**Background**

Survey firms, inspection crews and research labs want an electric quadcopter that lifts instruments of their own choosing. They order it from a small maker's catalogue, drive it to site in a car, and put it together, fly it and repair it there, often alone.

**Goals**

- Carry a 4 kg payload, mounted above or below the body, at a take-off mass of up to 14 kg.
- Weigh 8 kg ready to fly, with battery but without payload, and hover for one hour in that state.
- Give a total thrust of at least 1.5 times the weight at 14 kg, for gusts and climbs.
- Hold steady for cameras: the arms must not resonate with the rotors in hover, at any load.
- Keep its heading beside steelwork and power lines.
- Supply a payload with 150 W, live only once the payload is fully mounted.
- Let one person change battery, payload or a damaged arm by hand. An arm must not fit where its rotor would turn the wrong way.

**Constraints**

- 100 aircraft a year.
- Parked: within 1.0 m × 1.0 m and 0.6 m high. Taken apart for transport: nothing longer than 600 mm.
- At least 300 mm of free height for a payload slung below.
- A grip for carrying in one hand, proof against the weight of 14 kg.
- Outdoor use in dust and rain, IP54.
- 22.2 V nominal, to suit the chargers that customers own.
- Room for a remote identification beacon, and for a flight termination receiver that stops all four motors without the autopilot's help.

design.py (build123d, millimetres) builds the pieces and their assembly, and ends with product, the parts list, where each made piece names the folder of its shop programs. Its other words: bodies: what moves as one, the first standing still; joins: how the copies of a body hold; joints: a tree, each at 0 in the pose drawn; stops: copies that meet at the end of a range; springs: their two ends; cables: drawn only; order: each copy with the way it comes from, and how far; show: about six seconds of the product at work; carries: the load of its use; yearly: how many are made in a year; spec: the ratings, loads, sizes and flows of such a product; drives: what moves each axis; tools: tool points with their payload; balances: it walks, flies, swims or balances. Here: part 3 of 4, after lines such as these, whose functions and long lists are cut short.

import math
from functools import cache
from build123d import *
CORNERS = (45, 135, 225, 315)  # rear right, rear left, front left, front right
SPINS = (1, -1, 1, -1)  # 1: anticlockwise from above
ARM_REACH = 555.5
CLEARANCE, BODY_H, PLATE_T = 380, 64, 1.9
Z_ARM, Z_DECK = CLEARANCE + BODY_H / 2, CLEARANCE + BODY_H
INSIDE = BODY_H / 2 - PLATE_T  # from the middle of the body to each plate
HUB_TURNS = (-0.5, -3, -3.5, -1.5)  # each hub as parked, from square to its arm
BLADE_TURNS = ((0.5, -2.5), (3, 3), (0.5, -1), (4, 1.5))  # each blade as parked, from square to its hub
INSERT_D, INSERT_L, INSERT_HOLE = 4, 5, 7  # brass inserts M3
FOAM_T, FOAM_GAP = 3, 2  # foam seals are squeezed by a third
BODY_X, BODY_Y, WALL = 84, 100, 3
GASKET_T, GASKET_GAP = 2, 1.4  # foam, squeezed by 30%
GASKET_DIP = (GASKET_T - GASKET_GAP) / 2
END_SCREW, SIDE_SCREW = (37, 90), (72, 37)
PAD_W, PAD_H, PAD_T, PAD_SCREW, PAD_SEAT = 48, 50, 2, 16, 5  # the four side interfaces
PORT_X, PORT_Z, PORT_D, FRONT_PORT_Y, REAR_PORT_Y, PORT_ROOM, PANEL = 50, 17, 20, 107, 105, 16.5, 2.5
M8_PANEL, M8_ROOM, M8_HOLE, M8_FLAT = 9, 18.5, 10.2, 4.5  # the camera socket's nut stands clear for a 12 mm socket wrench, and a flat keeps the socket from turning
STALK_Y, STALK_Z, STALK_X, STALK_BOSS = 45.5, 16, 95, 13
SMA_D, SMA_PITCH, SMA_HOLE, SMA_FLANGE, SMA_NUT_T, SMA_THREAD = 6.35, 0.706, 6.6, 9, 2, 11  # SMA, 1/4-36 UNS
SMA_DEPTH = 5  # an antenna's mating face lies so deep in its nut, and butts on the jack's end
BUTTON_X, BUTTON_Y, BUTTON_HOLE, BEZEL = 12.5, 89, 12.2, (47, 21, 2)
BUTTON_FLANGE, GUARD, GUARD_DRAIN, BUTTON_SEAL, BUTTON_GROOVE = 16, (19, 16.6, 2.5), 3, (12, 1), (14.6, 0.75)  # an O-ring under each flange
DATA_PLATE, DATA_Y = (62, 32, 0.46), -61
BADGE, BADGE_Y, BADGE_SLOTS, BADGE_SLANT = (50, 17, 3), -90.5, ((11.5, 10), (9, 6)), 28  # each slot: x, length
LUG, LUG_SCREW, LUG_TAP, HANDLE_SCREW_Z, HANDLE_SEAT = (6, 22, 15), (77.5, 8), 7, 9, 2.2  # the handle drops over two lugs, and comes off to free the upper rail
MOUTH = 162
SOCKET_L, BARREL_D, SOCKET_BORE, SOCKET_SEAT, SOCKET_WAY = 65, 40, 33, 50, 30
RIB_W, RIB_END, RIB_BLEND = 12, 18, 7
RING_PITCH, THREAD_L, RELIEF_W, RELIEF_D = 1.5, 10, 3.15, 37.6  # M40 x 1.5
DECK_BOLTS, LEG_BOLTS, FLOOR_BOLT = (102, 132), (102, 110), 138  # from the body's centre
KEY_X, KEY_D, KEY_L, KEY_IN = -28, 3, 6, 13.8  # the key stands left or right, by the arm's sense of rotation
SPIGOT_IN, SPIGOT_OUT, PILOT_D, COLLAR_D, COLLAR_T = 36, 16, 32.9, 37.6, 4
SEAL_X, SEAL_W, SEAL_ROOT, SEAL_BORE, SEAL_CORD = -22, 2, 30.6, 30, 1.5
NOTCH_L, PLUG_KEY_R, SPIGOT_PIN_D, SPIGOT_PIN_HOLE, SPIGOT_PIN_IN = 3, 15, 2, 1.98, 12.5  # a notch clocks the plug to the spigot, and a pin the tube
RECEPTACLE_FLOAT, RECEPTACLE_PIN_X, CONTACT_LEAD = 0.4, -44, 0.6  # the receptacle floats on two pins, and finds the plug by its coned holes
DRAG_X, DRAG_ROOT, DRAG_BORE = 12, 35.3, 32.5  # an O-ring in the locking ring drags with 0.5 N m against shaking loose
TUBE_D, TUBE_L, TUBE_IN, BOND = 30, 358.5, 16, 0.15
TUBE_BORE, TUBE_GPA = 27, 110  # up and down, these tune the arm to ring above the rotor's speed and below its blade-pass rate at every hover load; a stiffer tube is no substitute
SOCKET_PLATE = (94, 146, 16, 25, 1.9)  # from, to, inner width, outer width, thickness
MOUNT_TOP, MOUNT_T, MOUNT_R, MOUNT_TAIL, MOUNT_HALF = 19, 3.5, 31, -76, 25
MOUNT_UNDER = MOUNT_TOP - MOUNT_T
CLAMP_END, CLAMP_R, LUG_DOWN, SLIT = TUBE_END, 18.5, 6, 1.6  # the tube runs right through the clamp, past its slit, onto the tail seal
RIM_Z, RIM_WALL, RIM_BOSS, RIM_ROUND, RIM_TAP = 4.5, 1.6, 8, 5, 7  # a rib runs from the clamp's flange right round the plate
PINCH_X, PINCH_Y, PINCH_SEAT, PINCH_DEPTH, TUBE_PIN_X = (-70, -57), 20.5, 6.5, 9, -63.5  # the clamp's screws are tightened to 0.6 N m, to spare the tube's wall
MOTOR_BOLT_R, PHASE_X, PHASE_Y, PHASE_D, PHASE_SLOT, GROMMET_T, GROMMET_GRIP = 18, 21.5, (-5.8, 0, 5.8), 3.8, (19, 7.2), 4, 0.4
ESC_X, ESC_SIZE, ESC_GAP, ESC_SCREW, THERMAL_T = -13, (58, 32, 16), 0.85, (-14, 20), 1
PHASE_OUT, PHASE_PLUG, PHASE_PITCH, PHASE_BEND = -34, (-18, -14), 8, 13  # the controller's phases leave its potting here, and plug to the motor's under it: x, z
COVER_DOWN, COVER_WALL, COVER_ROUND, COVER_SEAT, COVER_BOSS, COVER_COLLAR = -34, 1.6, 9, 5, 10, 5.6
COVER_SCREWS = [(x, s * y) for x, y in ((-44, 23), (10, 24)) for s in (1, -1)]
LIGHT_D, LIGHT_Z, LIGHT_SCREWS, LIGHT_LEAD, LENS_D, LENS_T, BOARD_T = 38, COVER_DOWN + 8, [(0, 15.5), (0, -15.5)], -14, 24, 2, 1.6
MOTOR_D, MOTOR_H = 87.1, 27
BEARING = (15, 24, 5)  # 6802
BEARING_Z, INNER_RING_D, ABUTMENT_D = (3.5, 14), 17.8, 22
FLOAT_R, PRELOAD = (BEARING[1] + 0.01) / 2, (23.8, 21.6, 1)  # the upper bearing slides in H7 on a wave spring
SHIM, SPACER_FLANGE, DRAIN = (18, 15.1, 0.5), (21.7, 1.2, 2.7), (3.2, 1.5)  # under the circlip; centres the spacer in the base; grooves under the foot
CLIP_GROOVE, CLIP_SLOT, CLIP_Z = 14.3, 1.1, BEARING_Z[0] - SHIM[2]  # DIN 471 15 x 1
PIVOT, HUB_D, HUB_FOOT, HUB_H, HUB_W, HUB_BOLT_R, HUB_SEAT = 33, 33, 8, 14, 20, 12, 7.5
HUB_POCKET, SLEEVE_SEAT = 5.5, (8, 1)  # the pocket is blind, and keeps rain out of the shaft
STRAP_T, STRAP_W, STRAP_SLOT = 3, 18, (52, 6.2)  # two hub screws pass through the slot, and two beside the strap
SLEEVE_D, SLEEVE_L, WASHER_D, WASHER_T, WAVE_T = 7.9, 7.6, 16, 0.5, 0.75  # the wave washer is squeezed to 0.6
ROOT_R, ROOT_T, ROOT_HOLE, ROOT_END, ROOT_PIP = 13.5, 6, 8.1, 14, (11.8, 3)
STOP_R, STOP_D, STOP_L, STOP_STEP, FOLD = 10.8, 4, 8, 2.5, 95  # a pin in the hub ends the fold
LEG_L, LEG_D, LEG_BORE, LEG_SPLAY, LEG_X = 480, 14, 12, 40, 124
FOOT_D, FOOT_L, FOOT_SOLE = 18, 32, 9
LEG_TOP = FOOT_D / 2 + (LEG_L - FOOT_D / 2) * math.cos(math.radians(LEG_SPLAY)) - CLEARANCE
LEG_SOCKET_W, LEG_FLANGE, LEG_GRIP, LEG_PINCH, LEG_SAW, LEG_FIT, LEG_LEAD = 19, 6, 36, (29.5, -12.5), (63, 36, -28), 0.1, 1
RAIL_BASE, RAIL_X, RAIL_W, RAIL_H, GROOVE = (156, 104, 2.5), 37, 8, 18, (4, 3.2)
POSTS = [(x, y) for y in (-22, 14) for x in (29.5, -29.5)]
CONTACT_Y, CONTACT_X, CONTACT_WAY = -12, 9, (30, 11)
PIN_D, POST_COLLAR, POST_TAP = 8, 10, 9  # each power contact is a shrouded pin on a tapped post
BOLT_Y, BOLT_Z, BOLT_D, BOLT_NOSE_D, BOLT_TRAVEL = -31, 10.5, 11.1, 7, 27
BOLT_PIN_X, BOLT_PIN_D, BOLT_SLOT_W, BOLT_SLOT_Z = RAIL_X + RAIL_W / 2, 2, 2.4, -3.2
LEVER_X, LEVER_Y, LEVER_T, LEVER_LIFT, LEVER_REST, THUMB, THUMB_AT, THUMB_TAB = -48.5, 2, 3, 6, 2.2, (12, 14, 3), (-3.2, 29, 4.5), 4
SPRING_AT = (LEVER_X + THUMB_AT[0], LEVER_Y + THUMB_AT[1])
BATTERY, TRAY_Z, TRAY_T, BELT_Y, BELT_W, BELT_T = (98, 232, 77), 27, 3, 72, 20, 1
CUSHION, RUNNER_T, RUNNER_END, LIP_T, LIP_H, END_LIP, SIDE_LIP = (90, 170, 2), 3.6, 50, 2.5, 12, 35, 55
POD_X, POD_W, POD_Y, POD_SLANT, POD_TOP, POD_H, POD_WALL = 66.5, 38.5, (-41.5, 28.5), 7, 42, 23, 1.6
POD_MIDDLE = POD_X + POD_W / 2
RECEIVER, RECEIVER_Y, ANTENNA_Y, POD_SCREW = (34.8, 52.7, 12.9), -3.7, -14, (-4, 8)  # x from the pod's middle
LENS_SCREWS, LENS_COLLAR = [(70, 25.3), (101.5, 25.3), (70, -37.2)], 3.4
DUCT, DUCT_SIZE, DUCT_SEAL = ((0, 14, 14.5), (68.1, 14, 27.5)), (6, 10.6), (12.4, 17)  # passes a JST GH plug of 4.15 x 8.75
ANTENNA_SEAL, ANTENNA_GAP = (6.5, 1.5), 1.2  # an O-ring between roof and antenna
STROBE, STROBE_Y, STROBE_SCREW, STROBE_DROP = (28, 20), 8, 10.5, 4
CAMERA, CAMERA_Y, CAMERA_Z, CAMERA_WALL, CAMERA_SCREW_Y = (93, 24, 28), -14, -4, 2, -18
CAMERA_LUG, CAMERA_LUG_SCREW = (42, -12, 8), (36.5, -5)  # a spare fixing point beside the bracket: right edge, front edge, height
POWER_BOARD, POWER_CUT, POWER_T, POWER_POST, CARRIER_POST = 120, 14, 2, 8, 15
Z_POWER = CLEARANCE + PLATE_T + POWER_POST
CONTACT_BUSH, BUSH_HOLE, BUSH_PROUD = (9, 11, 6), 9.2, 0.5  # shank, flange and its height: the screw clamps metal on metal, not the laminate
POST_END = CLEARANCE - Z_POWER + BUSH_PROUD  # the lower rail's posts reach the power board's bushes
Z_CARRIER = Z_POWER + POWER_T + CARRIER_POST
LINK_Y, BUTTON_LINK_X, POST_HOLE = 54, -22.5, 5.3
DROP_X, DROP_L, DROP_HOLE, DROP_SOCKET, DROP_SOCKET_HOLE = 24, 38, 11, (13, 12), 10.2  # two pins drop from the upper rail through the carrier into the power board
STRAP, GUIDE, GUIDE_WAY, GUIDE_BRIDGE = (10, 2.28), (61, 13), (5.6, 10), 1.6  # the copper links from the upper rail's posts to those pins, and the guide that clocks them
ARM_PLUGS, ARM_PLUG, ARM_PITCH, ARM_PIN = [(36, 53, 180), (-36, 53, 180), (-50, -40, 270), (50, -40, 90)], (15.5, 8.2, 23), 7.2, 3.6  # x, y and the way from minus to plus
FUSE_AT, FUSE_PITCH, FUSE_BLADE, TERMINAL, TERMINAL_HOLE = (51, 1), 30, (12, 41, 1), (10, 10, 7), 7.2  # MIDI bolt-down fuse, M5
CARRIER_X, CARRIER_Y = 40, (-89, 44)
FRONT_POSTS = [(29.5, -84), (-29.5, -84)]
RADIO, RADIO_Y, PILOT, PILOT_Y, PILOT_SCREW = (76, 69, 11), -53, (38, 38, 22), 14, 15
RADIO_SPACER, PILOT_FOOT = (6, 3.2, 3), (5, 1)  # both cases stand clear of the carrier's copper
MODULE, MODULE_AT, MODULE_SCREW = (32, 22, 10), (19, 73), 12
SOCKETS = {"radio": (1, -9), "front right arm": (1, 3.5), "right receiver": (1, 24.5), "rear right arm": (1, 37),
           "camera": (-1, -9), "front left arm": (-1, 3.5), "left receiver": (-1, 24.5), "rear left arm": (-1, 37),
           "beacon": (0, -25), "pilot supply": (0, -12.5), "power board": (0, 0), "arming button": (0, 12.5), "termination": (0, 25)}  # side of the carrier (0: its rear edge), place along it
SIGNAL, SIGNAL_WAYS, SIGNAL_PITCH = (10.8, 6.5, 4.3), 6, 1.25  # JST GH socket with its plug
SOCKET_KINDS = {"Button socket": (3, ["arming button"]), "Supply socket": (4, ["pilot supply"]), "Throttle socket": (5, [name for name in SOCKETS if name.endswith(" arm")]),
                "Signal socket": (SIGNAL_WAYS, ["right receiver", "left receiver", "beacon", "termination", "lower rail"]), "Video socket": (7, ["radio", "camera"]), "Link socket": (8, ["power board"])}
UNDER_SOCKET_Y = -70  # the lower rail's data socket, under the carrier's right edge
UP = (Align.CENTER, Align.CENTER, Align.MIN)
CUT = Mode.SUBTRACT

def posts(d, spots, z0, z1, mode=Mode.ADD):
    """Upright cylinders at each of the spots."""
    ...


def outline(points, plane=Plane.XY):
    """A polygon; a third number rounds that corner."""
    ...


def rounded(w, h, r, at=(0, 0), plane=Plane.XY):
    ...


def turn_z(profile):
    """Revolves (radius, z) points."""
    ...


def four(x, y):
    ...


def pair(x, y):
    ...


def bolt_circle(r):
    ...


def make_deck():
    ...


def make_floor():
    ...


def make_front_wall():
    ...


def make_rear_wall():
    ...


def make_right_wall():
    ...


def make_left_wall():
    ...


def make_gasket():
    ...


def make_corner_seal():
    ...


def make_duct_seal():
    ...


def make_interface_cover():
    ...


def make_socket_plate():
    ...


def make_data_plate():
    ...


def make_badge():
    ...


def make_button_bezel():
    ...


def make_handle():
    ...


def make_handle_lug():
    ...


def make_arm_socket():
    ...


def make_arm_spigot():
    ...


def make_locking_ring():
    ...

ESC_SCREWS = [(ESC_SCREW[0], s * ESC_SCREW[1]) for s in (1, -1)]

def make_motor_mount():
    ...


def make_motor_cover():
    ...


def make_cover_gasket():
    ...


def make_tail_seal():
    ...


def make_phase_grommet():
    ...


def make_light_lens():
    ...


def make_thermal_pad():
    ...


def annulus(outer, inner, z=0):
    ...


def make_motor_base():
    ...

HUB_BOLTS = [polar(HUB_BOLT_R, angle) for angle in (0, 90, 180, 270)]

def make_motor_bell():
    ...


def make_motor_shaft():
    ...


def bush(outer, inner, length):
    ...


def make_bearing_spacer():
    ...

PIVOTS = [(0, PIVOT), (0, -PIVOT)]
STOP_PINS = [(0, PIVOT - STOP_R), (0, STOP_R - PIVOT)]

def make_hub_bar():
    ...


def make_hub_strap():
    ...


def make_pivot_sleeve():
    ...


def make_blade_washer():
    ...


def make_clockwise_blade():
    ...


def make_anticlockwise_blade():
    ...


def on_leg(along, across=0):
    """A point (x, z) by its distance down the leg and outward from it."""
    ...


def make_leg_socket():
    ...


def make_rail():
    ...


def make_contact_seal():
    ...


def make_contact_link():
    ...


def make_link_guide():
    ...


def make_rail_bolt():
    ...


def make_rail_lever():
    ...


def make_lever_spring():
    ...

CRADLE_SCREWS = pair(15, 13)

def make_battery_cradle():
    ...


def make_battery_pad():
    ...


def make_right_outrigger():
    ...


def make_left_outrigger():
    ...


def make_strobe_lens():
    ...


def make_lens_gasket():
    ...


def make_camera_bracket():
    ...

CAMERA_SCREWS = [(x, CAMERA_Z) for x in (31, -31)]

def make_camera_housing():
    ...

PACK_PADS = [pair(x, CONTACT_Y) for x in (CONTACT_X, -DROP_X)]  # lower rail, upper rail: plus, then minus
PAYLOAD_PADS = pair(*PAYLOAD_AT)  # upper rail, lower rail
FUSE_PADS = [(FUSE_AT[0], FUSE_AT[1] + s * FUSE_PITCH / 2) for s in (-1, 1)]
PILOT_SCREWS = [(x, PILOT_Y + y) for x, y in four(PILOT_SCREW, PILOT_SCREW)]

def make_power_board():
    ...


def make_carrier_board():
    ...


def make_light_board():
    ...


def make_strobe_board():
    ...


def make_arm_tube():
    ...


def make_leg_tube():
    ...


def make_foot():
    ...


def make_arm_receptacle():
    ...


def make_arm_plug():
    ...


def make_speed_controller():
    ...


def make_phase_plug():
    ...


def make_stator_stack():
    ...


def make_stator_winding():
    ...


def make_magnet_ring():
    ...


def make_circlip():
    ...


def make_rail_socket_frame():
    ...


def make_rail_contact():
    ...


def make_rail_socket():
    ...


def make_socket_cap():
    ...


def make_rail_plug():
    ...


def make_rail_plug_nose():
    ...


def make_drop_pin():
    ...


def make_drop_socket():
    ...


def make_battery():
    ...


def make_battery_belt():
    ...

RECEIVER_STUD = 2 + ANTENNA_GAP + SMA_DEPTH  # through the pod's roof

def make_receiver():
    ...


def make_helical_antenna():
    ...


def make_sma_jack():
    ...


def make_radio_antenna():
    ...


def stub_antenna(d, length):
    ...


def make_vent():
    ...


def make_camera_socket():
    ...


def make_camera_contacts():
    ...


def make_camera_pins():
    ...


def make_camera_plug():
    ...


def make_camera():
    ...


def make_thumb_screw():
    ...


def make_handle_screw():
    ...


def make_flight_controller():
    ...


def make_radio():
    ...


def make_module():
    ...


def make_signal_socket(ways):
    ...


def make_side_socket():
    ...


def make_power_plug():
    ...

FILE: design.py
def make_arm_power_plug():
    x, y = ARM_PLUG[0] / 2, ARM_PLUG[1] / 2
    with BuildPart() as plug:  # bevelled at its minus end
        extrude(outline([(x, y), (2.5 - x, y), (-x, y - 2.5), (-x, 2.5 - y), (2.5 - x, -y), (x, -y)]), ARM_PLUG[2])
        posts(ARM_PIN - 0.2, pair(ARM_PITCH / 2, 0), -POWER_T, 0)
    return plug.part


def make_fuse_terminal():
    with BuildPart() as terminal:
        Box(*TERMINAL, align=UP)
        posts(TERMINAL_HOLE - 0.2, [(0, 0)], -POWER_T, 0)
        posts(5, [(0, 0)], -POWER_T, TERMINAL[2], CUT)
    return terminal.part


def make_contact_bush():
    shank, flange, high = CONTACT_BUSH
    with BuildPart() as piece:
        Cylinder(flange / 2, high, align=UP)
        posts(shank, [(0, 0)], -POWER_T - BUSH_PROUD, 0)
        posts(POST_HOLE, [(0, 0)], -POWER_T - BUSH_PROUD, high, CUT)
    return piece.part


def make_main_fuse():
    with BuildPart() as fuse:
        extrude(rounded(*FUSE_BLADE[:2], 2), FUSE_BLADE[2])
        with Locations((0, 0, FUSE_BLADE[2] / 2)):
            Box(FUSE_BLADE[0], 16, 8)
        posts(5.5, [(0, FUSE_PITCH / 2), (0, -FUSE_PITCH / 2)], 0, FUSE_BLADE[2], CUT)
    return fuse.part


def make_button_body():
    with BuildPart() as body:
        turn_z([(0, -18), (5, -18), (5, -12), (6, -12), (6, 0), (BUTTON_FLANGE / 2, 0), (BUTTON_FLANGE / 2, 0.7), (BUTTON_FLANGE / 2 - 0.8, 1.5), (4.6, 1.5), (4.6, -2.6), (0, -2.6)])
        with Locations(*[(x, 0, -20.5) for x in (2.5, -2.5)]):
            Box(0.5, 2.2, 5)
    return body.part


def make_button_cap():
    with BuildPart() as cap:
        turn_z([(0, -1), (4.5, -1), (4.5, 1.8, 0.25), (0, 1.8)])
    return cap.part


# ---- Standard parts
def screw(kind, d, length):
    """Cap, button, countersunk or tapping screw, with its head's seat at z = 0."""
    across, high = {"cap": {2: (3.8, 2), 2.5: (4.5, 2.5), 3: (5.5, 3), 4: (7, 4)}, "button": {2.5: (4.7, 1.3), 3: (5.7, 1.65), 4: (7.6, 2.2), 5: (9.5, 2.75)},
                    "sunk": {3: (6.72, 1.86), 4: (8.96, 2.48)}, "tapping": {2.2: (4.2, 1.8)}}[kind][d]
    r, top = across / 2, 0 if kind == "sunk" else high
    head = {"cap": [(d / 2, 0), (r, 0), (r, high)], "sunk": [(d / 2, -high), (r, 0)]}.get(kind, [(d / 2, 0), (r, 0), (r, 0.2 * high), (0.8 * r, 0.65 * high), (0.45 * r, high)])
    with BuildPart() as piece:
        turn_z([(0, -length), (0.38 * d, -length), (d / 2, 0.12 * d - length), *head, (0, top)])
        with BuildSketch(Plane.XY.offset(top)):
            RegularPolygon((0.4 if kind == "cap" else 0.31) * d, 6, major_radius=False)
        extrude(amount=-0.55 * high, mode=CUT)
    return piece.part


def nut(flats, d, z0, z1, collar=0):
    """A hexagon nut; the collar holds a nylon insert."""
    with BuildPart() as piece:
        with BuildSketch(Plane.XY.offset(z0)):
            RegularPolygon(flats / 2, 6, major_radius=False)
        extrude(amount=z1 - z0)
        if collar:
            turn_z([(0, z1), (0.47 * flats, z1), (0.4 * flats, z1 + collar), (0, z1 + collar)])
        posts(d, [(0, 0)], z0, z1 + collar, CUT)
    return piece.part


def standoff(length, depth, stud=0):
    """Brass, M3, 5.5 across flats; with a stud it is tapped from the top only."""
    with BuildPart() as piece:
        Cylinder(0.59 * 5.5, length, align=UP)
        chamfer(piece.edges().filter_by(GeomType.CIRCLE), 0.44)
        with BuildSketch():
            RegularPolygon(5.5 / 2, 6, major_radius=False, rotation=30)
        extrude(amount=length, mode=Mode.INTERSECT)
        posts(3, [(0, 0)], length - depth, length, CUT)
        if stud:
            turn_z([(0, 0), (1.175, 0), (1.175, -0.75), (1.5, -0.75), (1.5, 0.3 - stud), (1.2, -stud), (0, -stud)])
        else:
            posts(3, [(0, 0)], 0, depth, CUT)
    return piece.part


def dowel(d, length):
    with BuildPart() as pin:
        Cylinder(d / 2, length, align=UP)
        chamfer(pin.edges().filter_by(GeomType.CIRCLE), 0.1 * d)
    return pin.part


def make_insert():
    with BuildPart() as insert:
        extrude(annulus(INSERT_D, 3), -INSERT_L)
    return insert.part


def o_ring(bore, cord=SEAL_CORD):
    with BuildPart() as seal:
        Torus((bore + cord) / 2, cord / 2)
    return seal.part


# ---- Where things stand
OVER = Rot(0, 180, 0)  # turned over about the fore-and-aft axis
TO_X, TO_Y, TO_BACK, TO_FRONT = Rot(0, 90, 0), Rot(-90, 0, 0), Rot(0, -90, 0), Rot(90, 0, 0)  # a piece's z along +x, +y, -x, -y
ACROSS = Plane.YZ.location  # a flat piece's x across the arm, its y up
MIDDLE, DECK, FLOOR = Pos(0, 0, Z_ARM), Pos(0, 0, Z_DECK), Pos(0, 0, CLEARANCE)
ARMS = [Rot(0, 0, a) * MIDDLE for a in CORNERS]
MOUTHS = [a * Pos(MOUTH, 0, 0) for a in ARMS]
MOUNTS = [a * Pos(ARM_REACH, 0, 0) for a in ARMS]
MOTORS = [m * Pos(0, 0, MOUNT_TOP) for m in MOUNTS]
ROTORS = [m * Rot(0, 0, t) for m, t in zip(MOTORS, HUB_TURNS)]
HUBS = [r * Pos(0, 0, MOTOR_H) for r in ROTORS]
HINGES = [h * Pos(x, y, HUB_H) for h in HUBS for x, y in PIVOTS]
BLADES = [h * Pos(0, 0, WASHER_T + ROOT_T / 2) * Rot(0, 0, 180 + t) for h, t in zip(HINGES, sum(BLADE_TURNS, ()))]
LEG_SOCKETS = [Rot(0, 0, a) * FLOOR * Pos(LEG_X, 0, 0) for a in CORNERS]
LEGS = [s * Pos(0, 0, LEG_TOP) * Rot(0, 180 - LEG_SPLAY, 0) for s in LEG_SOCKETS]
RAILS = [DECK, FLOOR * OVER]
WALLS = [MIDDLE * Rot(0, 0, a) for a in (0, 90, 180, 270)]  # right, rear, left, front
PADS = [w * Pos(out + PAD_T, 0, 0) for w, out in zip(WALLS, (BODY_X, BODY_Y) * 2)]
SIDES = [MIDDLE * Pos(s * (BODY_X + PAD_T), 0, 0) for s in (1, -1)]
FRONT = MIDDLE * Pos(0, -BODY_Y - PAD_T, 0)
REAR_PORTS = [MIDDLE * Pos(x, REAR_PORT_Y, PORT_Z) * TO_Y for x in (-PORT_X, PORT_X)]
FRONT_PORTS = [MIDDLE * Pos(x, -FRONT_PORT_Y, PORT_Z) * TO_FRONT for x in (-PORT_X, PORT_X)]
STALKS = [MIDDLE * Pos(STALK_X, STALK_Y, STALK_Z) * TO_X, MIDDLE * Pos(-STALK_X, STALK_Y, STALK_Z) * Rot(0, 0, 180) * TO_X]
BUTTONS = [DECK * Pos(x, BUTTON_Y, BEZEL[2]) for x in (-BUTTON_X, BUTTON_X)]
TRAY = RAILS[1] * Pos(0, 0, TRAY_Z + TRAY_T)
PACK = TRAY * Pos(0, 0, CUSHION[2])
POWER_TOP, CARRIER_TOP = Z_POWER + POWER_T, Z_CARRIER + BOARD_T
SOCKET_AT = {name: Pos(side * CARRIER_X, at, CARRIER_TOP) * Rot(0, 0, 90 - 90 * side) if side else Pos(at, CARRIER_Y[1], CARRIER_TOP) * Rot(0, 0, 90) for name, (side, at) in SOCKETS.items()}
SOCKET_AT["lower rail"] = Pos(CARRIER_X, UNDER_SOCKET_Y, Z_CARRIER) * Rot(180, 0, 0)
RADIO_Z, RADIO_SCREWS = CARRIER_TOP + RADIO_SPACER[2], POSTS[:2] + FRONT_POSTS
STRAP_Z = POST_END - STRAP[1]
ARM_PLUG_AT = [Pos(x, y, POWER_TOP) * Rot(0, 0, angle) for x, y, angle in ARM_PLUGS]
SIDE_PORTS = [f * Pos(0, *DUCT[0][1:]) * Rot(0, 0, 90 - 90 * s) * ACROSS for f, s in zip(SIDES, (1, -1))]
ANTENNA_OUT = SMA_THREAD - PANEL - SMA_DEPTH
RECEIVER_Z = POD_TOP - 2
STROBE_Z = RECEIVER_Z - RECEIVER[2] - STROBE_DROP


def spots(frames, points, z=0, turn=Location()):
    """Each point in each frame."""
    return [f * Pos(x, y, z) * turn for f in frames for x, y in points]


def on_pods(points, z, turn=Location()):
    """Each point on the right outrigger, then mirrored on the left."""
    return [f * Pos(s * x, y, z) * turn for f, s in zip(SIDES, (1, -1)) for x, y in points]


if __name__ == "__main__":
    socket, spigot, ring, socket_plate, gasket = make_arm_socket(), make_arm_spigot(), make_locking_ring(), make_socket_plate(), make_gasket()
    mount, cover, lens, pad, light_board = make_motor_mount(), make_motor_cover(), make_light_lens(), make_thermal_pad(), make_light_board()
    base, bell, shaft, spacer = make_motor_base(), make_motor_bell(), make_motor_shaft(), make_bearing_spacer()
    hub, strap, sleeve, washer = make_hub_bar(), make_hub_strap(), make_pivot_sleeve(), make_blade_washer()
    clockwise, anticlockwise, leg_socket = make_clockwise_blade(), make_anticlockwise_blade(), make_leg_socket()
    rail, bolt, lever, spring, strobe_lens, strobe_board = make_rail(), make_rail_bolt(), make_rail_lever(), make_lever_spring(), make_strobe_lens(), make_strobe_board()
    tube, leg, foot, receptacle, plug, seal = make_arm_tube(), make_leg_tube(), make_foot(), make_arm_receptacle(), make_arm_plug(), o_ring(SEAL_BORE)
    esc, grommet, stack, winding, magnets, circlip = make_speed_controller(), make_phase_grommet(), make_stator_stack(), make_stator_winding(), make_magnet_ring(), make_circlip()
    inner_ring, outer_ring, wave_washer = bush(17.9, BEARING[0], BEARING[2]), bush(BEARING[1], 18.4, BEARING[2]), bush(WASHER_D, 8.4, WAVE_T)
    socket_frame, rail_socket, belt, receiver, helix = make_rail_socket_frame(), make_rail_socket(), make_battery_belt(), make_receiver(), make_helical_antenna()
    jack, whip, module, button, button_cap = make_sma_jack(), make_radio_antenna(), make_module(), make_button_body(), make_button_cap()
    button_socket, supply_socket, throttle_socket, signal_socket, video_socket, link_socket = [make_signal_socket(ways) for ways, _ in SOCKET_KINDS.values()]
    corner_seal, tail_seal, contact_seal, duct_seal, ring_seal = make_corner_seal(), make_tail_seal(), make_contact_seal(), make_duct_seal(), o_ring(DRAG_BORE)
    cover_gasket, lens_gasket, lug, terminal, power_plug = make_cover_gasket(), make_lens_gasket(), make_handle_lug(), make_fuse_terminal(), make_power_plug()
    m2x6, m25x6, m3x6, m3x8, m3x10, m3x20 = screw("cap", 2, 6), screw("button", 2.5, 6), *[screw("button", 3, n) for n in (6, 8, 10, 20)]
    handle_screw, m4x10, m4x12, m5x6, m5x25 = make_handle_screw(), *[screw("button", 4, n) for n in (10, 12)], screw("button", 5, 6), screw("button", 5, 25)
    cap3x8, cap3x10, cap3x12, cap4x16 = screw("cap", 3, 8), screw("cap", 3, 10), screw("cap", 3, 12), screw("cap", 4, 16)
    sunk3x8, sunk4x10, tapping, insert = screw("sunk", 3, 8), screw("sunk", 4, 10), screw("tapping", 2.2, 6.5), make_insert()
    nut3, nut5, button_nut, jack_nut = nut(5.5, 3, 0, 2.4), nut(8, 5, 0, 4.7, 1.5), nut(14, 12.08, -5, -2), nut(8, SMA_D, 0, SMA_NUT_T)
    short_post, stud_post, long_post = standoff(POWER_POST, 4), standoff(CARRIER_POST, 6, 6), standoff(POWER_POST + POWER_T + CARRIER_POST, 8)
    pin3x6, pin3x16, pin2x16, pin4x8 = dowel(KEY_D, KEY_L), dowel(KEY_D, 16), dowel(BOLT_PIN_D, 16), dowel(STOP_D, STOP_L)
    pin2x6, m5x16, shim, preload = dowel(SPIGOT_PIN_D, KEY_L), screw("button", 5, 16), bush(*SHIM), bush(*PRELOAD)
    contact, contact_bush, phase_plug, arm_power_plug, side_socket = make_rail_contact(), make_contact_bush(), make_phase_plug(), make_arm_power_plug(), make_side_socket()
    link, drop_pin, drop_socket, m5x10, radio_spacer = make_contact_link(), make_drop_pin(), make_drop_socket(), screw("button", 5, 10), bush(*RADIO_SPACER)
    button_seal, antenna_seal = o_ring(*BUTTON_SEAL), o_ring(*ANTENNA_SEAL)
    wall_bosses = [(y, s * x) for x, y in (SIDE_SCREW[::-1], END_SCREW) * 2 for s in (1, -1)]
    pad_screws = [(0, PAD_SCREW), (0, -PAD_SCREW)]
    under_deck, on_floor = Z_DECK - PLATE_T, CLEARANCE + PLATE_T
    pinch_x, pinch_z = on_leg(*LEG_PINCH)
    camera_side, camera_front, camera_lug = CAMERA[0] / 2, CAMERA_Y - CAMERA[1], FRONT * Pos(*CAMERA_LUG_SCREW, CAMERA_Z + CAMERA[2] / 2)

    assembly = Compound(children=[
        FLOOR * make_floor(),  # Floor-1
        Pos(0, 0, under_deck) * make_deck(),  # Deck-1
        *[Pos(0, 0, z) * gasket for z in (on_floor - GASKET_DIP, under_deck - GASKET_GAP - GASKET_DIP)],  # Gasket
        WALLS[0] * make_right_wall(),  # Right wall-1
        WALLS[1] * make_rear_wall(),  # Rear wall-1
        MIDDLE * make_left_wall(),  # Left wall-1
        WALLS[3] * make_front_wall(),  # Front wall-1
        *[WALLS[k // 2] * Pos(x, y, up * INSIDE) * Rot(0, 90 - 90 * up, 0) * insert for up in (1, -1) for k, (x, y) in enumerate(wall_bosses)],  # Insert
        *[p * insert for p in spots(PADS, pad_screws, 0, TO_X)],  # Insert
        *[FRONT * Pos(s * (camera_side - CAMERA_WALL - 0.3), CAMERA_SCREW_Y, CAMERA_Z) * Rot(0, 90 * s, 0) * insert for s in (1, -1)],  # Insert
        camera_lug * insert,  # Insert
        *[p * m3x8 for p in spots(RAILS, four(*END_SCREW))],  # Plate screw
        PADS[1] * TO_X * make_interface_cover(),  # Interface cover-1
        *[PADS[1] * Pos(PAD_T, y, 0) * TO_X * m3x6 for _, y in pad_screws],  # Short screw
        DECK * make_handle(),  # Handle-1
        *[p * lug for p in spots([DECK], pair(LUG_SCREW[0], 0))],  # Handle lug
        *[p * m3x8 for p in spots([Location()], four(*LUG_SCREW), under_deck, OVER)],  # Lug screw
        *[DECK * Pos(s * (LUG_SCREW[0] + LUG[0] / 2 + HANDLE_SEAT), 0, HANDLE_SCREW_Z) * Rot(0, 90 * s, 0) * handle_screw for s in (1, -1)],  # Handle screw
        DECK * Pos(0, DATA_Y, 0) * make_data_plate(),  # Data plate-1
        DECK * Pos(0, BADGE_Y, 0) * make_badge(),  # Badge-1
        DECK * Pos(0, BUTTON_Y, 0) * make_button_bezel(),  # Button bezel-1
        *[b * Pos(0, 0, -BUTTON_GROOVE[1] / 2) * button_seal for b in BUTTONS],  # Button seal
        BUTTONS[0] * button,  # Power button body-1
        BUTTONS[0] * button_cap,  # Power button cap-1
        BUTTONS[0] * Pos(0, 0, 2 - BEZEL[2] - PLATE_T) * button_nut,  # Power button nut-1
        BUTTONS[1] * button,  # Arming button body-1
        BUTTONS[1] * button_cap,  # Arming button cap-1
        BUTTONS[1] * Pos(0, 0, 2 - BEZEL[2] - PLATE_T) * button_nut,  # Arming button nut-1

        *[m * socket for m in MOUTHS],  # Arm socket
        *[m * Pos(KEY_X, s * KEY_IN, 0) * Rot(-90 * s, 0, 0) * pin3x6 for m, s in zip(MOUTHS, SPINS)],  # Key pin
        *[m * receptacle for m in MOUTHS],  # Arm receptacle
        *[m * Pos(RECEPTACLE_PIN_X, s * KEY_IN, 0) * Rot(-90 * s, 0, 0) * pin3x6 for m in MOUTHS for s in (1, -1)],  # Receptacle pin
        *[m * Pos(-RIB_END, 0, 0) * ACROSS * corner_seal for m in MOUTHS],  # Corner seal
        *[a * Pos(SOCKET_PLATE[0], 0, BODY_H / 2) * socket_plate for a in ARMS[::2]],  # Bright socket plate
        *[a * Pos(SOCKET_PLATE[0], 0, BODY_H / 2) * socket_plate for a in ARMS[1::2]],  # Black socket plate
        *[p * m4x12 for p in spots(ARMS, [(u, 0) for u in DECK_BOLTS], BODY_H / 2 + SOCKET_PLATE[4])],  # Deck bolt
        *[p * m4x10 for p in spots(ARMS, [(FLOOR_BOLT, 0)], -BODY_H / 2, OVER)],  # Floor bolt
        *[s * leg_socket for s in LEG_SOCKETS],  # Leg socket
        *[p * cap4x16 for p in spots(ARMS, [(u, 0) for u in LEG_BOLTS], -BODY_H / 2 - LEG_FLANGE, OVER)],  # Leg socket bolt
        *[s * Pos(pinch_x, -LEG_SOCKET_W / 2, pinch_z) * TO_FRONT * cap4x16 for s in LEG_SOCKETS],  # Leg clamp screw
        *[p * leg for p in LEGS],  # Leg tube
        *[p * Pos(0, 0, LEG_L - FOOT_SOLE) * foot for p in LEGS],  # Foot

        *[m * Rot(-90 * s, 0, 0) * spigot for m, s in zip(MOUTHS, SPINS)],  # Arm spigot
        *[m * Pos(SEAL_X, 0, 0) * TO_X * seal for m in MOUTHS],  # Arm seal
        *[m * plug for m in MOUTHS],  # Arm plug
        *[m * ring for m in MOUTHS],  # Locking ring
        *[m * Pos(DRAG_X, 0, 0) * TO_X * ring_seal for m in MOUTHS],  # Ring seal
        *[m * Pos(-TUBE_IN, 0, 0) * tube for m in MOUTHS],  # Arm tube
        *[m * Pos(COLLAR_T / 2, 0, SPIGOT_PIN_IN) * pin2x6 for m in MOUTHS],  # Spigot pin
        *[m * mount for m in MOUNTS],  # Motor mount
        *[m * Pos(0, 0, MOUNT_TOP - GROMMET_T) * grommet for m in MOUNTS],  # Phase grommet
        *[m * Pos(CLAMP_END, 0, 0) * ACROSS * tail_seal for m in MOUNTS],  # Tail seal
        *[m * Pos(TUBE_PIN_X, 0, MOUNT_TOP - KEY_L) * pin3x6 for m in MOUNTS],  # Tube pin
        *[p * cap3x12 for p in spots(MOUNTS, [(x, PINCH_Y) for x in PINCH_X], -LUG_DOWN, OVER)],  # Mount clamp screw
        *[p * sunk4x10 for p in spots(MOUNTS, bolt_circle(MOTOR_BOLT_R), MOUNT_UNDER, OVER)],  # Motor screw
        *[m * Pos(ESC_X, 0, MOUNT_UNDER - THERMAL_T) * pad for m in MOUNTS],  # Thermal pad
        *[m * Pos(0, 0, MOUNT_UNDER) * esc for m in MOUNTS],  # Speed controller
        *[p * cap3x8 for p in spots(MOUNTS, ESC_SCREWS, MOUNT_UNDER - 5, OVER)],  # Controller screw
        *[p * phase_plug for p in spots(MOUNTS, [(PHASE_PLUG[0], n * PHASE_PITCH) for n in (-1, 0, 1)], PHASE_PLUG[1], TO_X)],  # Phase plug
        *[m * Pos(0, 0, RIM_Z - GASKET_GAP - GASKET_DIP) * cover_gasket for m in MOUNTS],  # Cover gasket
        *[m * cover for m in MOUNTS],  # Motor cover
        *[p * cap3x10 for p in spots(MOUNTS, COVER_SCREWS, RIM_Z - COVER_SEAT, OVER)],  # Cover screw
        *[m * Pos(0, 0, COVER_DOWN) * lens for m in MOUNTS],  # Light lens
        *[m * Pos(0, 0, LIGHT_Z) * Rot(180, 0, 0) * light_board for m in MOUNTS],  # Light board
        *[p * tapping for p in spots(MOUNTS, LIGHT_SCREWS, LIGHT_Z)],  # Light screw

        *[m * base for m in MOTORS],  # Motor base
        *[m * stack for m in MOTORS],  # Stator stack
        *[m * winding for m in MOTORS],  # Stator winding
        *[m * Pos(0, 0, z) * outer_ring for m in MOTORS for z in BEARING_Z],  # Bearing outer ring
        *[r * Pos(0, 0, z) * inner_ring for r in ROTORS for z in BEARING_Z],  # Bearing inner ring
        *[r * Pos(0, 0, BEARING_Z[0] + BEARING[2]) * spacer for r in ROTORS],  # Bearing spacer
        *[r * shaft for r in ROTORS],  # Motor shaft
        *[m * Pos(0, 0, BEARING_Z[1] - PRELOAD[2]) * preload for m in MOTORS],  # Preload spring
        *[r * Pos(0, 0, CLIP_Z) * shim for r in ROTORS],  # Bearing shim
        *[r * Pos(0, 0, CLIP_Z - 1) * circlip for r in ROTORS],  # Circlip
        *[r * bell for r in ROTORS],  # Motor bell
        *[r * magnets for r in ROTORS],  # Magnet ring

        *[h * hub for h in HUBS],  # Hub bar
        *[p * cap3x12 for p in spots(HUBS, HUB_BOLTS, HUB_SEAT)],  # Hub screw
        *[p * pin4x8 for p in spots(HUBS, STOP_PINS, HUB_H + WASHER_T + STOP_STEP - 0.5 - STOP_L)],  # Stop pin
        *[h * Pos(0, 0, -SLEEVE_SEAT[1]) * sleeve for h in HINGES],  # Pivot sleeve
        *[h * Pos(0, 0, z) * washer for h in HINGES for z in (0, WASHER_T + ROOT_T)],  # Blade washer
        *[h * Pos(0, 0, 2 * WASHER_T + ROOT_T) * wave_washer for h in HINGES],  # Wave washer
        *[h * Pos(0, 0, HUB_H + SLEEVE_L) * strap for h in HUBS],  # Hub strap
        *[h * Pos(0, 0, SLEEVE_L + STRAP_T) * m5x25 for h in HINGES],  # Pivot screw
        *[h * Pos(0, 0, HUB_FOOT - HUB_H) * OVER * nut5 for h in HINGES],  # Pivot nut
        *[b * anticlockwise for k, b in enumerate(BLADES) if SPINS[k // 2] > 0],  # Anticlockwise blade
        *[b * clockwise for k, b in enumerate(BLADES) if SPINS[k // 2] < 0],  # Clockwise blade

        *[r * rail for r in RAILS],  # Rail
        *[p * m3x10 for p in spots(RAILS, four(*SIDE_SCREW), RAIL_BASE[2])],  # Rail screw
        *[p * m3x10 for p in spots(RAILS, POSTS[:2], RAIL_BASE[2] + 2)],  # Socket screw
        *[p * m3x8 for p in spots(RAILS, POSTS[2:], RAIL_BASE[2])],  # Post screw
        *[p * nut3 for p in spots([Location()], POSTS, under_deck, OVER)],  # Rail nut
        *[r * contact_seal for r in RAILS],  # Contact seal
        *[r * socket_frame for r in RAILS],  # Rail socket frame
        *[r * rail_socket for r in RAILS],  # Rail socket
        *[p * contact for p in spots(RAILS, PACK_PADS[0])],  # Rail contact
        DECK * make_socket_cap(),  # Socket cap-1

        DECK * Pos(0, CONTACT_Y, 0) * make_link_guide(),  # Link guide-1
        *[p * link for p in spots([DECK], pair(-(CONTACT_X + DROP_X) / 2, CONTACT_Y), STRAP_Z)],  # Contact link
        *[p * m5x10 for p in spots([DECK], pair(-CONTACT_X, CONTACT_Y), STRAP_Z, OVER)],  # Link screw
        *[p * drop_pin for p in spots([DECK], PACK_PADS[1], STRAP_Z)],  # Drop pin
        *[p * m5x10 for p in spots([DECK], PACK_PADS[1], POST_END)],  # Drop pin screw
        *[Pos(x, y, POWER_TOP) * drop_socket for x, y in PACK_PADS[1]],  # Drop socket
        *[Pos(x, y, POWER_TOP) * contact_bush for x, y in PACK_PADS[0]],  # Contact bush
        *[Pos(x, y, POWER_TOP + CONTACT_BUSH[2]) * m5x16 for x, y in PACK_PADS[0]],  # Contact screw
        *[r * Pos(0, BOLT_Y, BOLT_Z) * TO_Y * bolt for r in RAILS],  # Rail bolt
        *[r * Pos(BOLT_PIN_X, BOLT_Y + BOLT_SLOT_Z - 0.3, BOLT_Z) * TO_FRONT * pin2x16 for r in RAILS],  # Bolt pin
        *[r * Pos(LEVER_X, LEVER_Y, BOLT_Z) * lever for r in RAILS],  # Rail lever
        *[r * Pos(-RAIL_X - 0.5, LEVER_Y, BOLT_Z) * TO_BACK * pin3x16 for r in RAILS],  # Lever pin
        *[r * Pos(*SPRING_AT, RAIL_BASE[2]) * spring for r in RAILS],  # Lever spring
        RAILS[1] * make_battery_cradle(),  # Battery cradle-1
        RAILS[1] * make_rail_plug(),  # Rail plug-1
        RAILS[1] * make_rail_plug_nose(),  # Rail plug nose-1
        *[p * sunk3x8 for p in spots([TRAY], CRADLE_SCREWS)],  # Plug screw
        TRAY * make_battery_pad(),  # Battery pad-1
        PACK * make_battery(),  # Battery-1
        *[PACK * Pos(0, y, 0) * belt for y in (BELT_Y, -BELT_Y)],  # Battery belt

        *[Pos(x, y, on_floor) * short_post for x, y in POSTS],  # Short standoff
        Pos(0, 0, Z_POWER) * make_power_board(),  # Power board-1
        *[Pos(x, y, POWER_TOP) * power_plug for x, y in PAYLOAD_PADS],  # Power plug
        *[p * arm_power_plug for p in ARM_PLUG_AT],  # Arm power plug
        *[Pos(x, y, POWER_TOP) * terminal for x, y in FUSE_PADS],  # Fuse terminal
        Pos(*FUSE_AT, POWER_TOP + TERMINAL[2]) * make_main_fuse(),  # Main fuse-1
        *[Pos(x, y, POWER_TOP + TERMINAL[2] + FUSE_BLADE[2]) * m5x6 for x, y in FUSE_PADS],  # Fuse screw
        *[Pos(x, y, POWER_TOP) * stud_post for x, y in POSTS],  # Stud standoff
        *[Pos(x, y, on_floor) * long_post for x, y in FRONT_POSTS],  # Long standoff
        *[p * m3x6 for p in spots([FLOOR], FRONT_POSTS + [(x + s * MODULE_SCREW, y) for x, y in pair(*MODULE_AT) for s in (1, -1)], 0, OVER)],  # Floor screw
        Pos(0, 0, Z_CARRIER) * make_carrier_board(),  # Carrier board-1
        *[Pos(x, y, CARRIER_TOP) * m3x6 for x, y in POSTS[2:]],  # Carrier screw
        SOCKET_AT["arming button"] * button_socket,  # Button socket-1
        SOCKET_AT["pilot supply"] * supply_socket,  # Supply socket-1
        *[SOCKET_AT[name] * throttle_socket for name in SOCKET_KINDS["Throttle socket"][1]],  # Throttle socket
        *[SOCKET_AT[name] * signal_socket for name in SOCKET_KINDS["Signal socket"][1]],  # Signal socket
        *[SOCKET_AT[name] * video_socket for name in SOCKET_KINDS["Video socket"][1]],  # Video socket
        SOCKET_AT["power board"] * link_socket,  # Link socket-1
        Pos(0, PILOT_Y, CARRIER_TOP) * make_flight_controller(),  # Flight controller-1
        *[Pos(x, y, Z_CARRIER) * OVER * m25x6 for x, y in PILOT_SCREWS],  # Flight controller screw
        *[Pos(x, y, CARRIER_TOP) * radio_spacer for x, y in RADIO_SCREWS],  # Radio spacer
        Pos(0, RADIO_Y, RADIO_Z) * make_radio(),  # Radio-1
        *[Pos(x, y, RADIO_Z + RADIO[2]) * m3x20 for x, y in RADIO_SCREWS],  # Radio screw
        Pos(-MODULE_AT[0], MODULE_AT[1], on_floor) * module,  # Beacon-1
        Pos(*MODULE_AT, on_floor) * module,  # Termination receiver-1
        *[p * Pos(0, 0, -PANEL) * jack for p in STALKS + REAR_PORTS],  # Antenna jack
        *[p * jack_nut for p in STALKS + REAR_PORTS],  # Antenna jack nut
        *[p * Pos(0, 0, ANTENNA_OUT) * whip for p in STALKS],  # Radio antenna
        REAR_PORTS[0] * Pos(0, 0, ANTENNA_OUT) * stub_antenna(5.5, 9.5),  # Beacon antenna-1
        REAR_PORTS[1] * Pos(0, 0, ANTENNA_OUT) * stub_antenna(2, 8.5),  # Termination antenna-1
        FRONT_PORTS[1] * make_vent(),  # Vent-1
        FRONT_PORTS[1] * Pos(0, 0, -PANEL - 3) * nut(10, 6, 0, 3),  # Vent nut-1

        SIDES[0] * make_right_outrigger(),  # Right outrigger-1
        SIDES[1] * make_left_outrigger(),  # Left outrigger-1
        *[p * Pos(PAD_SEAT, y, 0) * TO_X * cap3x10 for p in (PADS[0], PADS[2], PADS[3]) for _, y in pad_screws],  # Interface screw
        *[p * side_socket for p in SIDE_PORTS],  # Side socket
        *[p * Pos(0, 0, -FOAM_GAP) * duct_seal for p in SIDE_PORTS],  # Duct seal
        *[p * receiver for p in on_pods([(POD_MIDDLE, 0)], RECEIVER_Z)],  # Receiver
        *[p * m25x6 for p in on_pods([(POD_MIDDLE + POD_SCREW[0], POD_SCREW[1])], POD_TOP)],  # Receiver screw
        *[p * antenna_seal for p in on_pods([(POD_MIDDLE, ANTENNA_Y)], POD_TOP + ANTENNA_GAP / 2)],  # Antenna seal
        *[p * helix for p in on_pods([(POD_MIDDLE, ANTENNA_Y)], POD_TOP + ANTENNA_GAP)],  # Helical antenna
        *[p * strobe_board for p in on_pods([(POD_MIDDLE, STROBE_Y)], STROBE_Z, OVER)],  # Strobe board
        *[p * m2x6 for p in on_pods([(POD_MIDDLE + s * STROBE_SCREW, STROBE_Y) for s in (1, -1)], STROBE_Z - BOARD_T, OVER)],  # Strobe screw
        SIDES[0] * Pos(0, 0, POD_TOP - POD_H - GASKET_DIP) * lens_gasket,  # Lens gasket-1
        SIDES[1] * Pos(0, 0, POD_TOP - POD_H + GASKET_GAP + GASKET_DIP) * OVER * lens_gasket,  # Lens gasket-2
        SIDES[0] * Pos(0, 0, POD_TOP - POD_H - LENS_T) * strobe_lens,  # Strobe lens-1
        SIDES[1] * Pos(0, 0, POD_TOP - POD_H) * OVER * strobe_lens,  # Strobe lens-2
        *[p * tapping for p in on_pods(LENS_SCREWS, POD_TOP - POD_H - LENS_T, OVER)],  # Lens screw

        FRONT * make_camera_bracket(),  # Camera bracket-1
        FRONT * make_camera_housing(),  # Camera housing-1
        FRONT * make_camera(),  # Camera-1
        *[FRONT * Pos(x, camera_front, z) * TO_FRONT * m2x6 for x, z in CAMERA_SCREWS],  # Camera screw
        FRONT * Pos(camera_side, CAMERA_SCREW_Y, CAMERA_Z) * TO_X * make_thumb_screw(),  # Thumb screw-1
        FRONT * Pos(-camera_side, CAMERA_SCREW_Y, CAMERA_Z) * TO_BACK * m3x6,  # Short screw
        camera_lug * m3x6,  # Short screw
        FRONT_PORTS[0] * make_camera_socket(),  # Camera socket-1
        FRONT_PORTS[0] * Pos(0, 0, -M8_PANEL - 2.5) * nut(12, 10, 0, 2.5),  # Camera socket nut-1
        FRONT_PORTS[0] * make_camera_contacts(),  # Camera socket contacts-1
        FRONT_PORTS[0] * make_camera_plug(),  # Camera plug-1
        FRONT_PORTS[0] * make_camera_pins(),  # Camera plug pins-1
    ])


# ---- The product
PLACES = ("rear right", "rear left", "front left", "front right")
RAIL_NAMES = ("upper", "lower")
ABOVE, BELOW, RIGHT, LEFT, BEHIND, BEFORE = (0, 0, 1), (0, 0, -1), (1, 0, 0), (-1, 0, 0), (0, 1, 0), (0, -1, 0)


def point(frame, *p):
    return [round(v, 3) for v in (frame * Pos(*p)).position]


def heading(frame, way):
    return [round(v, 5) for v in ((frame * Pos(*way)).position - frame.position).normalized()]


def some(piece, k=0, each=1):
    """The copies of a piece that belong to the k-th arm, rail or side."""
    return [f"{piece}-{k * each + n + 1}" for n in range(each)]


def one(piece, k=0):
    return f"{piece}-{k + 1}"


def blade_name(n):
    return one("Anticlockwise blade" if SPINS[n // 2] > 0 else "Clockwise blade", n // 4 * 2 + n % 2)


def blade_joint(n):
    return f"{PLACES[n // 2]} blade {'ab'[n % 2]}"


def open_angle(n):
    """How far a blade turns from parked to flying."""
    return (-90, 90)[n % 2] - BLADE_TURNS[n // 2][n % 2]


def made(name, material, finish, **more):
    return {name: {"folder": more.pop("folder", name.lower().replace(" ", "_")), "material": material, "finish": finish, **more}}


def bought(name, what, finish=None, material=None, grams=None, **more):
    return {name: {key: v for key, v in {"bought": what, "finish": finish, "material": material, "grams": grams, **more}.items() if v is not None}}


def thread(male, d, pitch, start, end):
    return {"male": male, "d": d, "pitch": pitch, "from": list(start), "to": list(end)}


def tapped(d, pitch, points, z0, z1):
    return [thread(False, d, pitch, (x, y, z0), (x, y, z1)) for x, y in points]


def receiver_threads():
    low = -RECEIVER[2] - STROBE_DROP
    return [thread(True, SMA_D, SMA_PITCH, (0, ANTENNA_Y, 0), (0, ANTENNA_Y, RECEIVER_STUD)), *tapped(2.5, 0.45, pair(*POD_SCREW), 0, -6), *tapped(2, 0.4, pair(STROBE_SCREW, STROBE_Y), low, low + 6)]


def button_pieces(name, action):
    what = f"panel push button 12 mm, {action}, flush, 2 A, IP67"
    return [bought(f"{name} body", what, BLACK, "aluminium", 5, threads=[thread(True, 12, 0.75, (0, 0, 0), (0, 0, -12))]), bought(f"{name} cap", what, BLACK, "aluminium", 0.8),
            bought(f"{name} nut", what, "nickel", "brass", 1.1, threads=tapped(12, 0.75, [(0, 0)], -2, -5))]


ALLOY, NYLON, BLACK, MATT = "aluminium 6061-T6", "PA12", "black anodised", "#26262a plastic"
MOTOR_KIT = "frameless outrunner motor 8108, 36 slots, 42 poles, 190 KV, 25 V, 929 W"
ARM_CONNECTOR = "round hybrid connector, keyed, 2 x 60 A and 4 signal contacts that are crimped and snap in from behind"
RAIL_CONNECTOR = "sealed blind-mate hybrid socket, shrouded 8 mm pins on M5 posts, 2 x 200 A, 300 A peak, with pre-charge, one 15 A and five data contacts"
RAIL_PLUG = "blind-mate hybrid plug, right angle, floating, recessed 8 mm sleeves, 2 x 200 A, 300 A peak, with one 15 A and five data contacts"
CAMERA_SOCKET = "sealed panel socket M8 A, 4 ways, long thread with a flat, with nut, 30 V, 3 A"
CAMERA_PLUG = "moulded cable plug M8 A, 4 pins, straight, 30 V, 3 A"
JACK = "SMA bulkhead jack with O-ring and nut"
VENT = "membrane pressure vent M6 x 0.75 with nut, IP67"
SMA_NUT = tapped(SMA_D, SMA_PITCH, [(0, 0)], 0, SMA_DEPTH)
# Every screw and nut that runs in metal gets medium threadlocker, but for the pivots, which have lock nuts, and the thumb screws.
SCREWS = {"ISO7380 M3x6": ("Short screw", "Floor screw", "Carrier screw"), "ISO7380 M3x8": ("Plate screw", "Lug screw", "Post screw"), "ISO7380 M3x10": ("Rail screw", "Socket screw"),
          "ISO7380 M3x20": ("Radio screw",), "ISO7380 M2.5x6": ("Flight controller screw", "Receiver screw"), "ISO7380 M4x10": ("Floor bolt",), "ISO7380 M4x12": ("Deck bolt",),
          "ISO7380 M5x6": ("Fuse screw",), "ISO7380 M5x10": ("Link screw", "Drop pin screw"), "ISO7380 M5x16": ("Contact screw",), "ISO7380 M5x25": ("Pivot screw",),
          "ISO4762 M2x6": ("Strobe screw", "Camera screw"), "ISO4762 M3x8": ("Controller screw",), "ISO4762 M3x10": ("Interface screw", "Cover screw"),
          "ISO4762 M3x12": ("Mount clamp screw", "Hub screw"), "ISO4762 M4x16": ("Leg socket bolt", "Leg clamp screw"), "ISO10642 M3x8": ("Plug screw",), "ISO10642 M4x10": ("Motor screw",),
          "TAPPING 2.2x6.5": ("Light screw", "Lens screw"), "ISO4032 M3": ("Rail nut",), "ISO7040 M5": ("Pivot nut",),
          "ISO2338 3x6": ("Key pin", "Tube pin", "Receptacle pin"), "ISO2338 2x6": ("Spigot pin",), "ISO2338 4x8": ("Stop pin",), "ISO2338 3x16": ("Lever pin",), "ISO2338 2x16": ("Bolt pin",)}
PIECES = [
    *[made(name, ALLOY, BLACK) for name in ("Floor", "Deck")],
    *[made(name, NYLON, MATT) for name in ("Front wall", "Rear wall", "Right wall", "Left wall", "Interface cover", "Button bezel", "Motor cover", "Rail", "Battery cradle",
                                           "Right outrigger", "Left outrigger", "Link guide")],
    *[made(name, NYLON, "#38383b plastic") for name in ("Handle", "Badge", "Camera bracket", "Camera housing")],
    *[made(name, ALLOY, BLACK) for name in ("Leg socket", "Arm spigot", "Motor mount", "Motor base", "Motor bell", "Hub bar", "Hub strap")],
    *[bought(f"{hand} blade", f"folding propeller blade 28 x 9.2 inch, {hand.lower()}, carbon and epoxy on a foam core, sold in balanced pairs", "#2c2c2e plastic", "carbon fibre", 33)
      for hand in ("Clockwise", "Anticlockwise")],
    *[made(name, "stainless steel 303", "stainless steel") for name in ("Motor shaft", "Bearing spacer", "Pivot sleeve")],
    *[made(name, "acrylic", "clear") for name in ("Light lens", "Strobe lens")],
    *[made(name, "FR4", "green") for name in ("Power board", "Carrier board", "Light board", "Strobe board")],
    made("Arm socket", ALLOY, BLACK, threads=[thread(True, BARREL_D, RING_PITCH, (0, 0, 0), (-THREAD_L, 0, 0))]),
    made("Locking ring", ALLOY, BLACK, threads=[thread(False, BARREL_D, RING_PITCH, (0, 0, 0), (-THREAD_L - 1, 0, 0))]),
    made("Handle lug", ALLOY, BLACK, threads=[thread(False, 4, 0.7, (-LUG[0] / 2, 0, HANDLE_SCREW_Z), (LUG[0] / 2, 0, HANDLE_SCREW_Z))]),
    made("Bright socket plate", "aluminium 5052-H32", "aluminium", folder="socket_plate"), made("Black socket plate", "aluminium 5052-H32", BLACK, folder="socket_plate"),
    made("Data plate", "aluminium 5052-H32", "aluminium"), made("Phase grommet", "silicone", "black rubber"),
    made("Thermal pad", "silicone", "grey rubber"),  # filled with ceramic, 3 W/m K
    *[made(name, "foam", "black foam") for name in ("Battery pad", "Gasket", "Cover gasket", "Lens gasket", "Corner seal", "Tail seal", "Contact seal", "Duct seal")],  # closed-cell EPDM
    made("Blade washer", "acetal (POM)", "black plastic"), made("Rail bolt", ALLOY, "#e8a81c anodised"), made("Rail lever", NYLON, "#e8a81c plastic"),
    made("Lever spring", "stainless steel 304", "stainless steel"), made("Contact link", "copper", "tin"),
    *[bought(name, what, "blackened steel" if name in ("Hub screw", "Camera screw") else "stainless steel") for what, names in SCREWS.items() for name in names],
    bought("Insert", "INSERT M3x5"), bought("Arm seal", f"ORING {SEAL_BORE}x{SEAL_CORD}"), bought("Ring seal", f"ORING {DRAG_BORE}x{SEAL_CORD}"),
    bought("Button seal", "ORING {}x{}".format(*BUTTON_SEAL)), bought("Antenna seal", "ORING {}x{}".format(*ANTENNA_SEAL)),
    bought("Bearing inner ring", "BEARING 6802"), bought("Bearing outer ring", "BEARING 6802"),
    bought("Circlip", "shaft circlip DIN 471 15 x 1, groove 14.3 x 1.1", "blackened spring steel", "spring steel", 0.7, flexible=True),
    bought("Wave washer", "wave spring washer 8.4 x 16 x 0.25, 1.5 free, 60 N at 0.6 high", "stainless steel", "stainless spring steel 301", 0.3, flexible=True),
    bought("Preload spring", "bearing wave spring washer 21.6 x 23.8 x 0.3, 2.5 free, 30 N at 1 high", "stainless steel", "stainless spring steel 301", 0.2, flexible=True),
    bought("Bearing shim", "shim washer 15 x 18 x 0.5", "stainless steel", "stainless steel", 0.3),
    bought("Arm tube", f"carbon fibre tube {TUBE_D} x {TUBE_BORE} x {TUBE_L}, roll-wrapped, standard modulus, eight axial and two bias plies, {TUBE_GPA} GPa along the tube", "#1a1a1c plastic", "carbon fibre", 77),
    bought("Leg tube", f"carbon fibre tube 14 x 12 x {LEG_L - FOOT_SOLE}", "#1a1a1c plastic", "carbon fibre", 30),
    bought("Foot", "rubber ferrule for 14 mm tube", "black rubber", "rubber EPDM", 5),
    bought("Stator stack", MOTOR_KIT, "steel", "laminated silicon steel", 70), bought("Stator winding", MOTOR_KIT, "copper", "copper, varnished", 42),
    bought("Magnet ring", MOTOR_KIT, "blackened steel", "steel ring with neodymium magnets", 55),
    bought("Speed controller", "field-oriented speed controller, 18 to 25.2 V, 40 A, 60 A peak, potted, with flying leads", BLACK, "aluminium", 55),
    bought("Phase plug", "bullet connector 4 mm, 60 A, sleeved, cable socket with its plug", "gold", "brass", 2.5),  # two halves
    bought("Arm receptacle", ARM_CONNECTOR + ", floating receptacle", "black plastic", "PA66", 12), bought("Arm plug", ARM_CONNECTOR + ", plug", "black plastic", "PA66", 9),
    bought("Rail socket frame", RAIL_CONNECTOR, "nickel", "zinc", 9), bought("Rail socket", RAIL_CONNECTOR, "black plastic", "PA66", 10),
    bought("Rail contact", RAIL_CONNECTOR, "gold", "brass", 11, threads=tapped(5, 0.8, [(0, 0)], POST_END, POST_END + POST_TAP)),
    bought("Rail plug", RAIL_PLUG, "black plastic", "PA66", 16, threads=tapped(3, 0.5, CRADLE_SCREWS, TRAY_Z, TRAY_Z - 7)), bought("Rail plug nose", RAIL_PLUG, "black plastic", "PA66", 12),
    bought("Socket cap", "sealing cap for the blind-mate hybrid socket", "black rubber", "silicone", 1.5, flexible=True),
    bought("Drop pin", "power contact pin 8 x 38, tapped M5, 200 A", "silver", "brass", 14, threads=tapped(5, 0.8, [(0, 0)], 0, -POST_TAP)),
    bought("Drop socket", "radial contact socket for an 8 mm pin, floating 0.5, for circuit boards, 200 A", "silver", "copper", 8),
    bought("Radio spacer", "round spacer 6 x 3.2 x 3, aluminium", "aluminium", "aluminium", 0.2),
    bought("Battery", "semi-solid lithium battery 6S 22.2 V 30 Ah, 150 A continuous, 300 A peak, with thermistor and a protection board that reports on CAN", "#303236 plastic", "lithium polymer", 3080),
    bought("Battery belt", "webbing strap 20 mm with buckle", "black fabric", "fabric", 10, flexible=True),
    bought("Short standoff", "hexagon standoff M3 x 8, female-female, 5.5 across flats, brass", "brass", "brass", 1.4, threads=tapped(3, 0.5, [(0, 0)], 0, 4) + tapped(3, 0.5, [(0, 0)], POWER_POST, 4)),
    bought("Long standoff", "hexagon standoff M3 x 25, female-female, 5.5 across flats, brass", "brass", "brass", 4.5, threads=tapped(3, 0.5, [(0, 0)], 0, 8) + tapped(3, 0.5, [(0, 0)], 25, 17)),
    bought("Stud standoff", "male-female hexagon standoff M3 x 15 + 6, 5.5 across flats, brass", "brass", "brass", 3.3,
           threads=[thread(True, 3, 0.5, (0, 0, -0.75), (0, 0, -6)), *tapped(3, 0.5, [(0, 0)], CARRIER_POST, CARRIER_POST - 6)]),
    *[bought(kind, f"JST GH connector, {ways} ways, side entry, 1 A", "#e8e2d0 plastic", "PA9T", round(0.5 * ways / SIGNAL_WAYS, 1)) for kind, (ways, _) in SOCKET_KINDS.items()],
    bought("Power plug", "bullet connector 4 mm, 40 A, sleeved, board socket with its plug", "gold", "brass", 2.5),  # two halves
    bought("Arm power plug", "keyed two-pole connector XT60, 60 A, upright board socket with its plug", "#e8c020 plastic", "PA66", 7),  # two halves
    bought("Side socket", "panel socket JST GH, 6 ways, 1 A, potted, with its lead and plug", "#e8e2d0 plastic", "PA9T", 1),
    bought("Main fuse", "bolt-down fuse MIDI 175 A 32 V", "tin", "copper", 6),
    bought("Fuse terminal", "solder terminal M5 for circuit boards, 200 A", "tin", "brass", 5, threads=tapped(5, 0.8, [(0, 0)], TERMINAL[2], -POWER_T)),
    bought("Contact bush", "solder terminal with a through hole for M5, for circuit boards, 200 A", "tin", "brass", 4),
    bought("Flight controller", "flight controller module, 3 inertial units, 2 barometers, compass, 5 V 2.5 W", "#e8701c paint", "aluminium", 35, threads=tapped(2.5, 0.45, four(PILOT_SCREW, PILOT_SCREW), 0, 6)),
    bought("Radio", "radio and video air unit 2.4 GHz, 12 V 4 W", BLACK, "aluminium", 90),
    bought("Beacon", "remote identification beacon 5 V 0.3 W", "black plastic", "ABS", 12, threads=tapped(3, 0.5, pair(MODULE_SCREW, 0), 0, 6)),
    bought("Termination receiver", "flight termination receiver 2.4 GHz 5 V 0.3 W, with its own backup", "#b0281e plastic", "ABS", 16, threads=tapped(3, 0.5, pair(MODULE_SCREW, 0), 0, 6)),
    bought("Receiver", "multiband satellite receiver with three-axis compass, 5 V 0.6 W", BLACK, "aluminium", 40, threads=receiver_threads()),
    bought("Helical antenna", "helical satellite antenna 27.5 x 59, SMA", MATT, "PC", 25, threads=SMA_NUT),
    bought("Antenna jack", JACK, "gold", "brass", 3, threads=[thread(True, SMA_D, SMA_PITCH, (0, 0, 0), (0, 0, SMA_THREAD))]),
    bought("Antenna jack nut", JACK, "blackened steel", "brass", 0.4, threads=tapped(SMA_D, SMA_PITCH, [(0, 0)], 0, SMA_NUT_T)),
    bought("Radio antenna", "dipole antenna 2.4 GHz with elbow, SMA", "black plastic", "TPU", 12, threads=SMA_NUT),
    bought("Beacon antenna", "stub antenna 2.4 GHz, SMA", "black plastic", "TPU", 2, threads=SMA_NUT), bought("Termination antenna", "pin antenna 2.4 GHz, SMA", "black plastic", "TPU", 0.5, threads=SMA_NUT),
    *button_pieces("Power button", "latching, normally closed"), *button_pieces("Arming button", "momentary"),
    bought("Vent", VENT, "black plastic", "PA66", 1, threads=[thread(True, 6, 0.75, (0, 0, 0), (0, 0, -8))]), bought("Vent nut", VENT, "black plastic", "PA66", 0.3, threads=tapped(6, 0.75, [(0, 0)], 3, 0)),
    bought("Camera", "sealed camera module 12 V 2 W with lens and lead, IP67", "black plastic", "ABS", 30,
           threads=[thread(False, 2, 0.4, (x, CAMERA_Y - CAMERA[1] + CAMERA_WALL, z), (x, CAMERA_Y - CAMERA[1] + CAMERA_WALL + 6, z)) for x, z in CAMERA_SCREWS]),
    bought("Camera socket", CAMERA_SOCKET, "black plastic", "PA66", 2, threads=[thread(True, 10, 0.75, (0, 0, 0), (0, 0, -12)), *tapped(8, 1, [(0, 0)], 3, -4)]),
